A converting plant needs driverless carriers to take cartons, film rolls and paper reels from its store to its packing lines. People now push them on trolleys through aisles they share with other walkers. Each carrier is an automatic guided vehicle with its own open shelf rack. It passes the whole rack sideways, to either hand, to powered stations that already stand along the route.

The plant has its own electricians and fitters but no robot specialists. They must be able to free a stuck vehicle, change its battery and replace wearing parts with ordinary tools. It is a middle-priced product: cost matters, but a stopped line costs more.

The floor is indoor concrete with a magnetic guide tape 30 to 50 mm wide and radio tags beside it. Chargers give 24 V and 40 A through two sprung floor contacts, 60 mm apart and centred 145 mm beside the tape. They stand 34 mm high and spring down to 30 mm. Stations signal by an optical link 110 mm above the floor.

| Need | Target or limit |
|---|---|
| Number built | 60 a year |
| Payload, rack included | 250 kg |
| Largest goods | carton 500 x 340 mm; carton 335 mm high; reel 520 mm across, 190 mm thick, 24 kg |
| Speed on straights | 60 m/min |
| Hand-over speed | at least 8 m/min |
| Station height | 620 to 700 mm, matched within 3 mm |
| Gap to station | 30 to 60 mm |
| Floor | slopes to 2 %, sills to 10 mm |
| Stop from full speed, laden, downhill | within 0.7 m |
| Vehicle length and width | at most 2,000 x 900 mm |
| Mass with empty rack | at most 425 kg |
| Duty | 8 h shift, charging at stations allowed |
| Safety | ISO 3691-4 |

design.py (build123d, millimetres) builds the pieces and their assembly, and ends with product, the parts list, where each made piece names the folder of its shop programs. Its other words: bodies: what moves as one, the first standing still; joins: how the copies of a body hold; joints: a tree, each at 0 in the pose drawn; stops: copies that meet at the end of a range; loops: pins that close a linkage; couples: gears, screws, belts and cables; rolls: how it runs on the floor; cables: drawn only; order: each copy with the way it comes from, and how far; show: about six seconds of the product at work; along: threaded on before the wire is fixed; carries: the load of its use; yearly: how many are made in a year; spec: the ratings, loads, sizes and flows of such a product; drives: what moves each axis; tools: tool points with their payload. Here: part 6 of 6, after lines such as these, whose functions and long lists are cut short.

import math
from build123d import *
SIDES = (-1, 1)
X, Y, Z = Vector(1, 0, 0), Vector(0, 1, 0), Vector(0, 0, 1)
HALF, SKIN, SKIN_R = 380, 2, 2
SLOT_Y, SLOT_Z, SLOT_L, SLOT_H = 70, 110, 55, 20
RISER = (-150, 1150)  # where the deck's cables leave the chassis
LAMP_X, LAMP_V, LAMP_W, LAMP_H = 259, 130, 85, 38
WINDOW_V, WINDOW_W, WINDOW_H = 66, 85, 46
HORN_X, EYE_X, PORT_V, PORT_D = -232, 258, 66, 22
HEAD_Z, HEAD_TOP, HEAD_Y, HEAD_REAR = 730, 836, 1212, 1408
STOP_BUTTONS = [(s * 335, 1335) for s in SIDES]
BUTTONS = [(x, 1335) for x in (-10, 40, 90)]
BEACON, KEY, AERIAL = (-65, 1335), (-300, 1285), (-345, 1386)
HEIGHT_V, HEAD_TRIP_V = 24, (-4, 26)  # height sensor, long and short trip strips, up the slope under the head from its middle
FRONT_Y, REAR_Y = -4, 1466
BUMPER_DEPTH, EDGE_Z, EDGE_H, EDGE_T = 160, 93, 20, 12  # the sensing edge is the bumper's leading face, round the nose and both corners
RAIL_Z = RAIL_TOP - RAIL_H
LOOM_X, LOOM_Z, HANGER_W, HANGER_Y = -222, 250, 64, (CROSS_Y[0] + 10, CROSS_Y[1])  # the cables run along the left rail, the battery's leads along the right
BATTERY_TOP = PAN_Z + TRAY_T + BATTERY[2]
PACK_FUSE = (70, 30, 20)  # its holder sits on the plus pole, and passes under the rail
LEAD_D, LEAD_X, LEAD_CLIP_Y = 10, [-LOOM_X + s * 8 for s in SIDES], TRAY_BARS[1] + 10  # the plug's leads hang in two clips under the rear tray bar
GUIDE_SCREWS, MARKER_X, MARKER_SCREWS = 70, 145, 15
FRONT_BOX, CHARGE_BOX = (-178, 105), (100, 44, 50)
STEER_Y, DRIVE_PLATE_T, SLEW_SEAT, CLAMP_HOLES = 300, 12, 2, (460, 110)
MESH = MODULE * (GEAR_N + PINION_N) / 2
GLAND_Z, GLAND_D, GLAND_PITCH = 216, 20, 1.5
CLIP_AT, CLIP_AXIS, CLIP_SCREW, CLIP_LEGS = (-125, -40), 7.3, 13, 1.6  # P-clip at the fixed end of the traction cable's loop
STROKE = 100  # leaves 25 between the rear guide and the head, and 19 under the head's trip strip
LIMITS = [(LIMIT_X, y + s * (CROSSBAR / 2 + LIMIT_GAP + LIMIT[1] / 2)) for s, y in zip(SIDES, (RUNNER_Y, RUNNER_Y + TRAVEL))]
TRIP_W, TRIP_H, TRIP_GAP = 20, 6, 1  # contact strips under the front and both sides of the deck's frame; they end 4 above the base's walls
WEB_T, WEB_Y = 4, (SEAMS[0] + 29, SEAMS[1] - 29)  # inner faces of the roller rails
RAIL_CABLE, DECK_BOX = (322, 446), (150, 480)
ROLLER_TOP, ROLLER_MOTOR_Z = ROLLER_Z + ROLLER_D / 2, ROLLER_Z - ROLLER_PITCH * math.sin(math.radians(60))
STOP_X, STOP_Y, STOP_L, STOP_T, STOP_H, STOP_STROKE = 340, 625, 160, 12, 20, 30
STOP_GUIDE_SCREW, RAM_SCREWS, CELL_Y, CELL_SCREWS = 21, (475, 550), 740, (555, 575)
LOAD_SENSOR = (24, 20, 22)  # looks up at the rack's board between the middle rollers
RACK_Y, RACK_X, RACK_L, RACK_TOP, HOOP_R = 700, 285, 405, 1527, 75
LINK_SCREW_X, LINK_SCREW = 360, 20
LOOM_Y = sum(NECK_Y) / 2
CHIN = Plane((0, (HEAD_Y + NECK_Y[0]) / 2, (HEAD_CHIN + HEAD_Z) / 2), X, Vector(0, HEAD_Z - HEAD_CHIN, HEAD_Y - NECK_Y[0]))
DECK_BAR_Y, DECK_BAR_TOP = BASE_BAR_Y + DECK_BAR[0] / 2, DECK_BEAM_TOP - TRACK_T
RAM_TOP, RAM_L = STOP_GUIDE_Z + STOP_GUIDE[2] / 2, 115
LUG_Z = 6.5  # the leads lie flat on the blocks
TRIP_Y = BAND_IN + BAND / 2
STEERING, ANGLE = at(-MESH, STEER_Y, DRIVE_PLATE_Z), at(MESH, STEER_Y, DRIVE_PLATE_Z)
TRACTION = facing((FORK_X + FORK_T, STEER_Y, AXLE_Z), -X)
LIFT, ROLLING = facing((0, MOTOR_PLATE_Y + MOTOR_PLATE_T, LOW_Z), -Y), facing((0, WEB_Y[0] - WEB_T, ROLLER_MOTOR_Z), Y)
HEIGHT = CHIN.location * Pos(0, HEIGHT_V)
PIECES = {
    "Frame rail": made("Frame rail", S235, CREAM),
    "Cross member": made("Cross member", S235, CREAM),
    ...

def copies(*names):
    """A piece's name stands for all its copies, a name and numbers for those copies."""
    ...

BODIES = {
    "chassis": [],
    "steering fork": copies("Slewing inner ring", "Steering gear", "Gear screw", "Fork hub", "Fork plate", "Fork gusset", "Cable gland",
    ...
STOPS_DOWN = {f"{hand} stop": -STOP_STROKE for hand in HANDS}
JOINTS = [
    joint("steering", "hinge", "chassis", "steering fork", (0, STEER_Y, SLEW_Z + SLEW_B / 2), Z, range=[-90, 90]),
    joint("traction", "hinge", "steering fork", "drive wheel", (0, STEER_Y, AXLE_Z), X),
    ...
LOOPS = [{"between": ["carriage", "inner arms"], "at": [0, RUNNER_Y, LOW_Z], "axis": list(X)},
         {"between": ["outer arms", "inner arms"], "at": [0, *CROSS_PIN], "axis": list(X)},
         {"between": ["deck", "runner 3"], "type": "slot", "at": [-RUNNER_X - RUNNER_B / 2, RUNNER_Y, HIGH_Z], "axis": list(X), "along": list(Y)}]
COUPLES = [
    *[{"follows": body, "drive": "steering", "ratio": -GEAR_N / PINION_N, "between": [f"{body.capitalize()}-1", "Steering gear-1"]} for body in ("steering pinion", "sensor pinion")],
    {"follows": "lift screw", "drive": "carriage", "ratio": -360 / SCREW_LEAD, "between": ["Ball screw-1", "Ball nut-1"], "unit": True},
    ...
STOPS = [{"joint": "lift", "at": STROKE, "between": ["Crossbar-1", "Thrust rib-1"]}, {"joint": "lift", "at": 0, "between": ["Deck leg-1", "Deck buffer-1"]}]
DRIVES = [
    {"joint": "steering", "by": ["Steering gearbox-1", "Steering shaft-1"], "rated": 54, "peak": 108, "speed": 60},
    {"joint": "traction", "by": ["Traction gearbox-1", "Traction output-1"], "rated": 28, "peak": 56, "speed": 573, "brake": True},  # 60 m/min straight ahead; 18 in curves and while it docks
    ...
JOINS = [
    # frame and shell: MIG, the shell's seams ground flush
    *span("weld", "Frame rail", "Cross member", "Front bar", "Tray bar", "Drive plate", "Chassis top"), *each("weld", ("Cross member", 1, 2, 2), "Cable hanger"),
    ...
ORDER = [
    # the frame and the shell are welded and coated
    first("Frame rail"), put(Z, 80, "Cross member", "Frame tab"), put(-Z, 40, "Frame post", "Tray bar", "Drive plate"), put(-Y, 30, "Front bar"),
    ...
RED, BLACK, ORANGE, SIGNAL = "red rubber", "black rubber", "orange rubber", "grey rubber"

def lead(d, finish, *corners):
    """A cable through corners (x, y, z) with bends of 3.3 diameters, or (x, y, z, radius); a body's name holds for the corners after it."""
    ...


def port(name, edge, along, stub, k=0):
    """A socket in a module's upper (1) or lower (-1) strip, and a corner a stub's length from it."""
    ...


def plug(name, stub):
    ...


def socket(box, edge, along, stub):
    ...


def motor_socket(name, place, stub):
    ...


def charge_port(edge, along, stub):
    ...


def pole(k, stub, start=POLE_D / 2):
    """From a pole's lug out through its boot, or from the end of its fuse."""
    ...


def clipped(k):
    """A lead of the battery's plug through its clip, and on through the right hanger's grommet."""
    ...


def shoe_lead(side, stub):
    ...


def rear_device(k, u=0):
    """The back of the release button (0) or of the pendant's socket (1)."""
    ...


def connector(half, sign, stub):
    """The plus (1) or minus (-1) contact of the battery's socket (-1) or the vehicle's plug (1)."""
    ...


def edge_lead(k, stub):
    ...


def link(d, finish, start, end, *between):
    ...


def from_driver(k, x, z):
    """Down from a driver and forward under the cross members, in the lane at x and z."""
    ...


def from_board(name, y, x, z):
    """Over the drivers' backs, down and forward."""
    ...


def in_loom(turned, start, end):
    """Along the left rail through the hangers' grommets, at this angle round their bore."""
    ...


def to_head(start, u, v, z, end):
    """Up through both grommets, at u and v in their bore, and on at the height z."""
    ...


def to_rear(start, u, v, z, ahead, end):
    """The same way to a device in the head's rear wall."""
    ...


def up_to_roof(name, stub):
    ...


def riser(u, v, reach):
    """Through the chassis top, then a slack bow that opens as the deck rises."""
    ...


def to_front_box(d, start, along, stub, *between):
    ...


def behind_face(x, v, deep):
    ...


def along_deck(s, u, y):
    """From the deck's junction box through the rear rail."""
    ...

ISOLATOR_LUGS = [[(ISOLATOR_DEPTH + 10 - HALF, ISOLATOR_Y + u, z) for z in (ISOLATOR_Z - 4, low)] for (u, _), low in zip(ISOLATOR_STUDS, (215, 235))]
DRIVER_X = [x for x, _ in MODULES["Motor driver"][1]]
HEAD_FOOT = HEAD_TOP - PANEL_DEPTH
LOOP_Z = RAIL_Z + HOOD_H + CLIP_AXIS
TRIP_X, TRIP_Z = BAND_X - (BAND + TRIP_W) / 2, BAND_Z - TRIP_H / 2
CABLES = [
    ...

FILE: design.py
    link(9, RED, pole(1, 114, PACK_FUSE[0] - PACK_FUSE[1] / 2), connector(-1, 1, 67)), link(9, BLACK, pole(0, 89), connector(-1, -1, 90), (200, 543, BATTERY_TOP + LUG_Z)),
    link(LEAD_D, RED, connector(1, 1, 36), port("Main fuse", -1, -10, 146), (285, 795, 191), (285, 795, RAIL_Z - CLIP_AXIS - 6), *clipped(0)),
    link(LEAD_D, BLACK, connector(1, -1, 52), port("Return block", -1, 8, 156), (310, 811, 169), (310, 811, RAIL_Z - CLIP_AXIS - 6), *clipped(1)),
    link(9, RED, port("Main fuse", 1, -8, 35), ISOLATOR_LUGS[0], (224, 1395, 535), (224, 1395, 175), (-228, 1170, 175), *in_loom(238, 1030, 830)),
    link(9, RED, port("Contactor", -1, -11, 215), ISOLATOR_LUGS[1], (-245, 1200, 195), *in_loom(180, 1040, 850)),
    link(6, RED, port("Contactor", -1, 4, 150), charge_port(1, -19, 60)),
    link(6, RED, charge_port(-1, -19, 31.5), shoe_lead(-1, 38), (159, 1370, 46.5)), link(6, BLACK, port("Return block", -1, -4, 280), shoe_lead(1, 48), (-175, 1360, 130)),
    link(5, SIGNAL, from_board("J10", 1404, 0, 230)[:3], charge_port(1, 10, 40)),
    *[link(5, RED, port("Contactor", 1, 3 - 7 * k, 75 - 6 * k), port("Motor driver", 1, 24, 45 - 6 * k, k)) for k in range(4)],
    *[link(5, BLACK, port("Return block", 1, -13 + 6 * k, 72 - 6 * k), port("Motor driver", 1, 14, 42 - 6 * k, k), (299 + 6 * k, 1412, 562 - 6 * k),
           (DRIVER_X[k] + 14, 1412, 562 - 6 * k)) for k in range(4)],
    # logic supply, bus and stop circuit
    link(3, RED, port("Contactor", -1, 12, 25), port("Main fuse", -1, 0, 15), (232, 1350, 385)),
    link(3, RED, port("Main fuse", 1, 8, 25), port("Converter", -1, -15, 25)), link(3, BLACK, port("Return block", -1, -13, 15), port("Converter", -1, 15, 25), (274, 1330, 395), (274, 1330, 510)),
    link(3, RED, port("Main fuse", 1, -15, 11), port("Precharge resistor", -1, 0, 22)), link(3, RED, port("Precharge resistor", -1, -9, 22), port("Contactor", 1, 21, 21)),
    link(4, SIGNAL, port("Converter", -1, -23, 25), plug("J1", 35), (164, 1354.6, 550)),
    link(4, SIGNAL, port("Converter", -1, 0, 52), port("Motor driver", -1, 11, 26, 3), (245, 1380, 523), (76, 1380, 523), (76, 1380, 354)),
    *[link(4, SIGNAL, port("Motor driver", -1, -11, 26, k + 1), port("Motor driver", -1, 11, 26, k)) for k in range(3)],
    link(4, SIGNAL, port("Safety relay", 1, -28, 16), port("Controller", 1, 60, 16)),
    link(4, SIGNAL, port("Controller", -1, 10, 47), plug("J6", 62), (-235, 1381, 528), (57, 1381, 528)),
    link(4, SIGNAL, port("Safety relay", -1, 20, 37), plug("J5", 41), (70.5, 1360.6, 538)),
    link(4, SIGNAL, port("Controller", -1, 72, 14), port("Radio", -1, -8, 18)),
    link(4, SIGNAL, port("Controller", -1, -15, 20), port("Motor driver", 1, -25, 20)),
    *[link(4, SIGNAL, port("Motor driver", 1, -8, 16, k), port("Motor driver", 1, -25, 16, k + 1), (DRIVER_X[k] - 8, 1308, 536), (DRIVER_X[k + 1] - 25, 1308, 536)) for k in range(3)],
    link(4, SIGNAL, port("Safety relay", -1, 13, 42), port("Contactor", 1, 16, 43), (-60, 1374, 533), (150, 1374, 533)),
    link(4, SIGNAL, port("Safety relay", -1, -17, 20), port("Motor driver", -1, -22, 16), (-117, 1388, 555), (-117, 1388, 400), (-257, 1388, 400), (-257, 1388, 364)),
    *[link(4, SIGNAL, port("Motor driver", -1, 22, 16, k), port("Motor driver", -1, -22, 16, k + 1)) for k in range(3)],
    *[to_head(port("Safety relay", 1, 5 + 8 * s, 22), -10, 4 * s + 2, 748 + 3 * s, (*p, HEAD_FOOT)) for s, p in zip(SIDES, STOP_BUTTONS)],
    *[to_head(port("Safety relay", 1, along, 22), u, v, z, (*p, HEAD_FOOT)) for along, u, v, z, p in ((25, -5, 2, 750, BUTTONS[2]), (-15, -4, -3.5, 763, (KEY[0], KEY[1] + 5)))],
    link(4, SIGNAL, port("Safety relay", -1, -1, 25), edge_lead(1, 40), (-101, 1400, 550), (-101, 1400, 200), (-320, 1400, 200), (-320, 1400, EDGE_Z)),
    link(4, SIGNAL, port("Safety relay", -1, 6, 35), edge_lead(0, 24), (-94, 1392, 540), (-94, 1392, 225), (-195, 1290, 225), *in_loom(345, 1050, 200), (-325, 60, 247), (-325, 18, 247), (-325, 18, EDGE_Z)),
    link(4, SIGNAL, port("Safety relay", -1, -8, 30), behind_face(20, WINDOW_V, 26), (-108, 1396, 545), (-108, 1396, 250), (-190, 1310, 250),
         (LOOM_X, 1120, LOOM_Z), (LOOM_X, 110, LOOM_Z), (20, 50, 235)),
    # the deck's three trip strips lie in series
    lead(4, SIGNAL, *port("Safety relay", -1, -26, 30), (-126, 1404, 545), (-126, 1404, 261), (-156, 1260, 261), *riser(-6, -1, 331), (-70, 1210, 560), (-320, 1210, 560),
         (-320, 1210, TRIP_Z), (-TRIP_X, 1210, TRIP_Z)),
    *[lead(3, SIGNAL, "deck", (s * TRIP_X, 50, TRIP_Z), (s * 325, 50, TRIP_Z), (s * 325, TRIP_Y + TRIP_W / 2, TRIP_Z)) for s in SIDES],
    # head
    *[to_head(up_to_roof(name, stub), u, v, z, (*p, HEAD_FOOT)) for name, stub, u, v, z, p in (
        ("J7", 40, 1, 11, 764, BEACON), ("J8", 34, 7, 7, 758, BUTTONS[1]), ("J11", 19, 1, -6, 757, KEY))],
    lead(4, SIGNAL, *up_to_roof("J9", 29), (1, LOOM_Y + 3, 697), (1, LOOM_Y + 3, 745), (*BUTTONS[0], 770), (*BUTTONS[0], HEAD_FOOT)),
    link(4, SIGNAL, up_to_roof("J12", 14), [(HEIGHT * Pos(10, 0, -38)).position, (HEIGHT * Pos(40, 0, -38)).position], (7, 1329, 697), (7, 1329, 750), (40, 1300, 750)),
    # the trip strips under the head lie in series; their wires go on in the key's cable, to an input of their own at the relay
    lead(4, SIGNAL, (KEY[0], KEY[1] - 6, HEAD_FOOT), (CHIN.location * Pos(KEY[0], HEAD_TRIP_V[0])).position),
    *[lead(3, SIGNAL, (CHIN.location * Pos(s * 350, HEAD_TRIP_V[1] - TRIP_W / 2, 2.5)).position, (CHIN.location * Pos(s * 350, HEAD_TRIP_V[0] + TRIP_W / 2, 2.5)).position) for s in SIDES],
    to_head(port("Radio", 1, -14, 27), -4, -9, 770, (*AERIAL, HEAD_TOP - 14)),
    to_rear(port("Converter", 1, 20, 14), 3, -12, 760, 14, rear_device(0, 4)),
    to_rear([*port("Motor driver", -1, 20, 16, 3), (85, 1392, 364), (85, 1392, 691), (36, 1391, 691)], 6, -2, 746, 29, rear_device(0, -4)),
    to_rear(port("Safety relay", 1, 30, 18), -2, -13, 767, 35, rear_device(1, -4)),
    to_rear([*port("Controller", 1, 41, 21), (-40, 1400, 696)], 0, -2, 768, 14, rear_device(1, 4)),
    # motors
    link(8, ORANGE, from_driver(0, -218, 236), motor_socket("Steering", STEERING, 55), *in_loom(294, 1060, 425), (-218, 425, 164), (-MESH, 425, 164)),
    link(8, ORANGE, from_driver(1, RISER[0], 250)[:2], motor_socket("Roller", ROLLING, 45), *riser(0, 8, 330)[:-1], (100, 1193, 560), (100, 1193, 500), (RAIL_CABLE[0], 1193, 449.5),
         (RAIL_CABLE[0], WEB_Y[1] + 10, 449.5), (RAIL_CABLE[0], WEB_Y[0] - 20, 449.5), (RAIL_CABLE[0], 93, 449.5), (RAIL_CABLE[0], 93, 577)),
    link(10, ORANGE, from_driver(2, 135, 262), motor_socket("Lift", LIFT, 40), (135, 940, 262), (135, 940, 329), (135, 814, 329), (135, 814, 465.5)),
    # 780 of the traction cable lie free between the clip and the gland: a spiral on the gear guard that winds and unwinds by a quarter turn
    link(10, ORANGE, from_driver(3, -227, 272), motor_socket("Traction", TRACTION, GLAND_Z - 152), *in_loom(120, 1080, 84),
         (CLIP_AT[0], 84, 368), (CLIP_AT[0], 160, 368), (CLIP_AT[0], 215, LOOP_Z), (CLIP_AT[0], 395, LOOP_Z, 110), (125, 395, LOOP_Z, 110), (125, 200, LOOP_Z, 65), (0, 200, 345, 55),
         (0, STEER_Y, 345), "steering fork", (0, STEER_Y, GLAND_Z)),
    link(5, SIGNAL, port("Safety relay", -1, 27, 22), [(MESH + 19, STEER_Y, 246), (215, STEER_Y, 246)], (-73, 1403, 553), (-73, 1403, 255), (-209, 1290, 255), *in_loom(22, 1100, 430), (215, 430, 254)),
    # chassis sensors and lamps
    link(7, SIGNAL, from_board("J3", 1390, -200, 286), socket(0, 1, 0, 96), *in_loom(65, 1030, 150), (-178, 80, 228)),
    link(4, SIGNAL, from_board("J2", 1384, 160, 272), [(LIMITS[1][0], LIMITS[1][1] + 10, 368), (LIMITS[1][0], 640, 368)], (160, 940, 272), (160, 940, 312), (110, 700, 312)),
    to_front_box(4, [(LIMITS[0][0], LIMITS[0][1] - 10, 370), (LIMITS[0][0], 80, 370)], -21, 60, (LIMITS[0][0], 80, 192)),
    to_front_box(4, behind_face(-230, LAMP_V, 18), 42, 50), to_front_box(4, behind_face(230, LAMP_V, 18), -7, 105),
    to_front_box(4, behind_face(0, WINDOW_V, 26), -28, 50), to_front_box(4, behind_face(EYE_X - 8, PORT_V, 20), -35, 35, (230, 40, 167)), to_front_box(4, behind_face(HORN_X, PORT_V, 24), 28, 30),
    *[link(4, SIGNAL, [(s * (LINK_SCREW_X - 8), SLOT_Y, 130), (s * 215, SLOT_Y, 130)], socket(0, 1, 35 if s < 0 else -42, 18), (s * 200, SLOT_Y, 150)) for s in SIDES],
    *[link(4, SIGNAL, [(x, 30 + deep, 44), (x, y, 44)], socket(0, -1, along, 34), (FRONT_BOX[0] - along, y, 44)) for x, deep, y, along in ((-40, 15, 66, -30), (MARKER_X, 18, 74, -20))],
    # deck
    link(7, SIGNAL, from_board("J4", 1400, RISER[0], 243)[:3], socket(1, 1, 0, 53), (RISER[0], 1260, 243), *riser(0, -7, 310)),
    *[lead(4, SIGNAL, *along_deck(s, -4, STOP_Y + 60), (s * STOP_X, STOP_Y + 30, 440.5), (s * STOP_X, STOP_Y, 440.5), (s * STOP_X, STOP_Y, RAM_TOP - RAM_L)) for s in SIDES],
    *[lead(4, SIGNAL, *along_deck(s, 4, CELL_Y), (s * 351, CELL_Y, 480), (s * 351, CELL_Y, CELL_SCREWS[0] - 12)) for s in SIDES],
    lead(4, SIGNAL, "deck", *socket(1, -1, 0, 14), (-DECK_BOX[0], 1194, 439), (-RAIL_CABLE[0], 1194, 451), (-RAIL_CABLE[0], 1090, 451), (0, 1090, 451), (0, 1090, 550),
         (0, DECK_BAR_Y + LOAD_SENSOR[1] / 2, 550)),
]

PAYLOAD = 250  # kg, the rack and its goods
product = {
    "name": "Roller-deck AGV with shelf rack",
    "yearly": 60,
    "pieces": PIECES,
    "bodies": BODIES,
    "joins": JOINS,
    "joints": JOINTS,
    "loops": LOOPS,
    "couples": COUPLES,
    "stops": STOPS,
    "drives": DRIVES,
    "tools": [{"on": "Roller axle-3", "at": [0, RACK_Y, ROLLER_TOP], "payload_kg": PAYLOAD}],
    "rolls": {"along": list(-Y), "wheels": [["traction", "Drive tyre-1"], ["left wheel", "Wheel tyre-1"], ["right wheel", "Wheel tyre-2"]], "driven_by": "traction"},
    "carries": [{"on": copies("Roller tube"), "newtons": PAYLOAD * 9.81}],
    "cables": CABLES,
    "order": ORDER,
    "show": [{"move": {"steering": 90}, "seconds": 0.5}, {"move": {"steering": 0}, "seconds": 0.5}, {"move": {"traction": 360}, "seconds": 1.2},
             {"move": {"lift": STROKE}, "seconds": 1.1}, {"move": STOPS_DOWN, "seconds": 0.4}, {"move": {"rollers": 500}, "seconds": 1},
             {"move": {"rollers": 0}, "seconds": 0.9}, {"move": {"left stop": 0, "right stop": 0, "lift": 0}, "seconds": 0.9}],
    "spec": {"size": [REAR_Y - FRONT_Y + 2 * BUMPER_DEPTH, 2 * HALF, None], "grams": 425000, "volts": 24, "run_hours": 8},
}
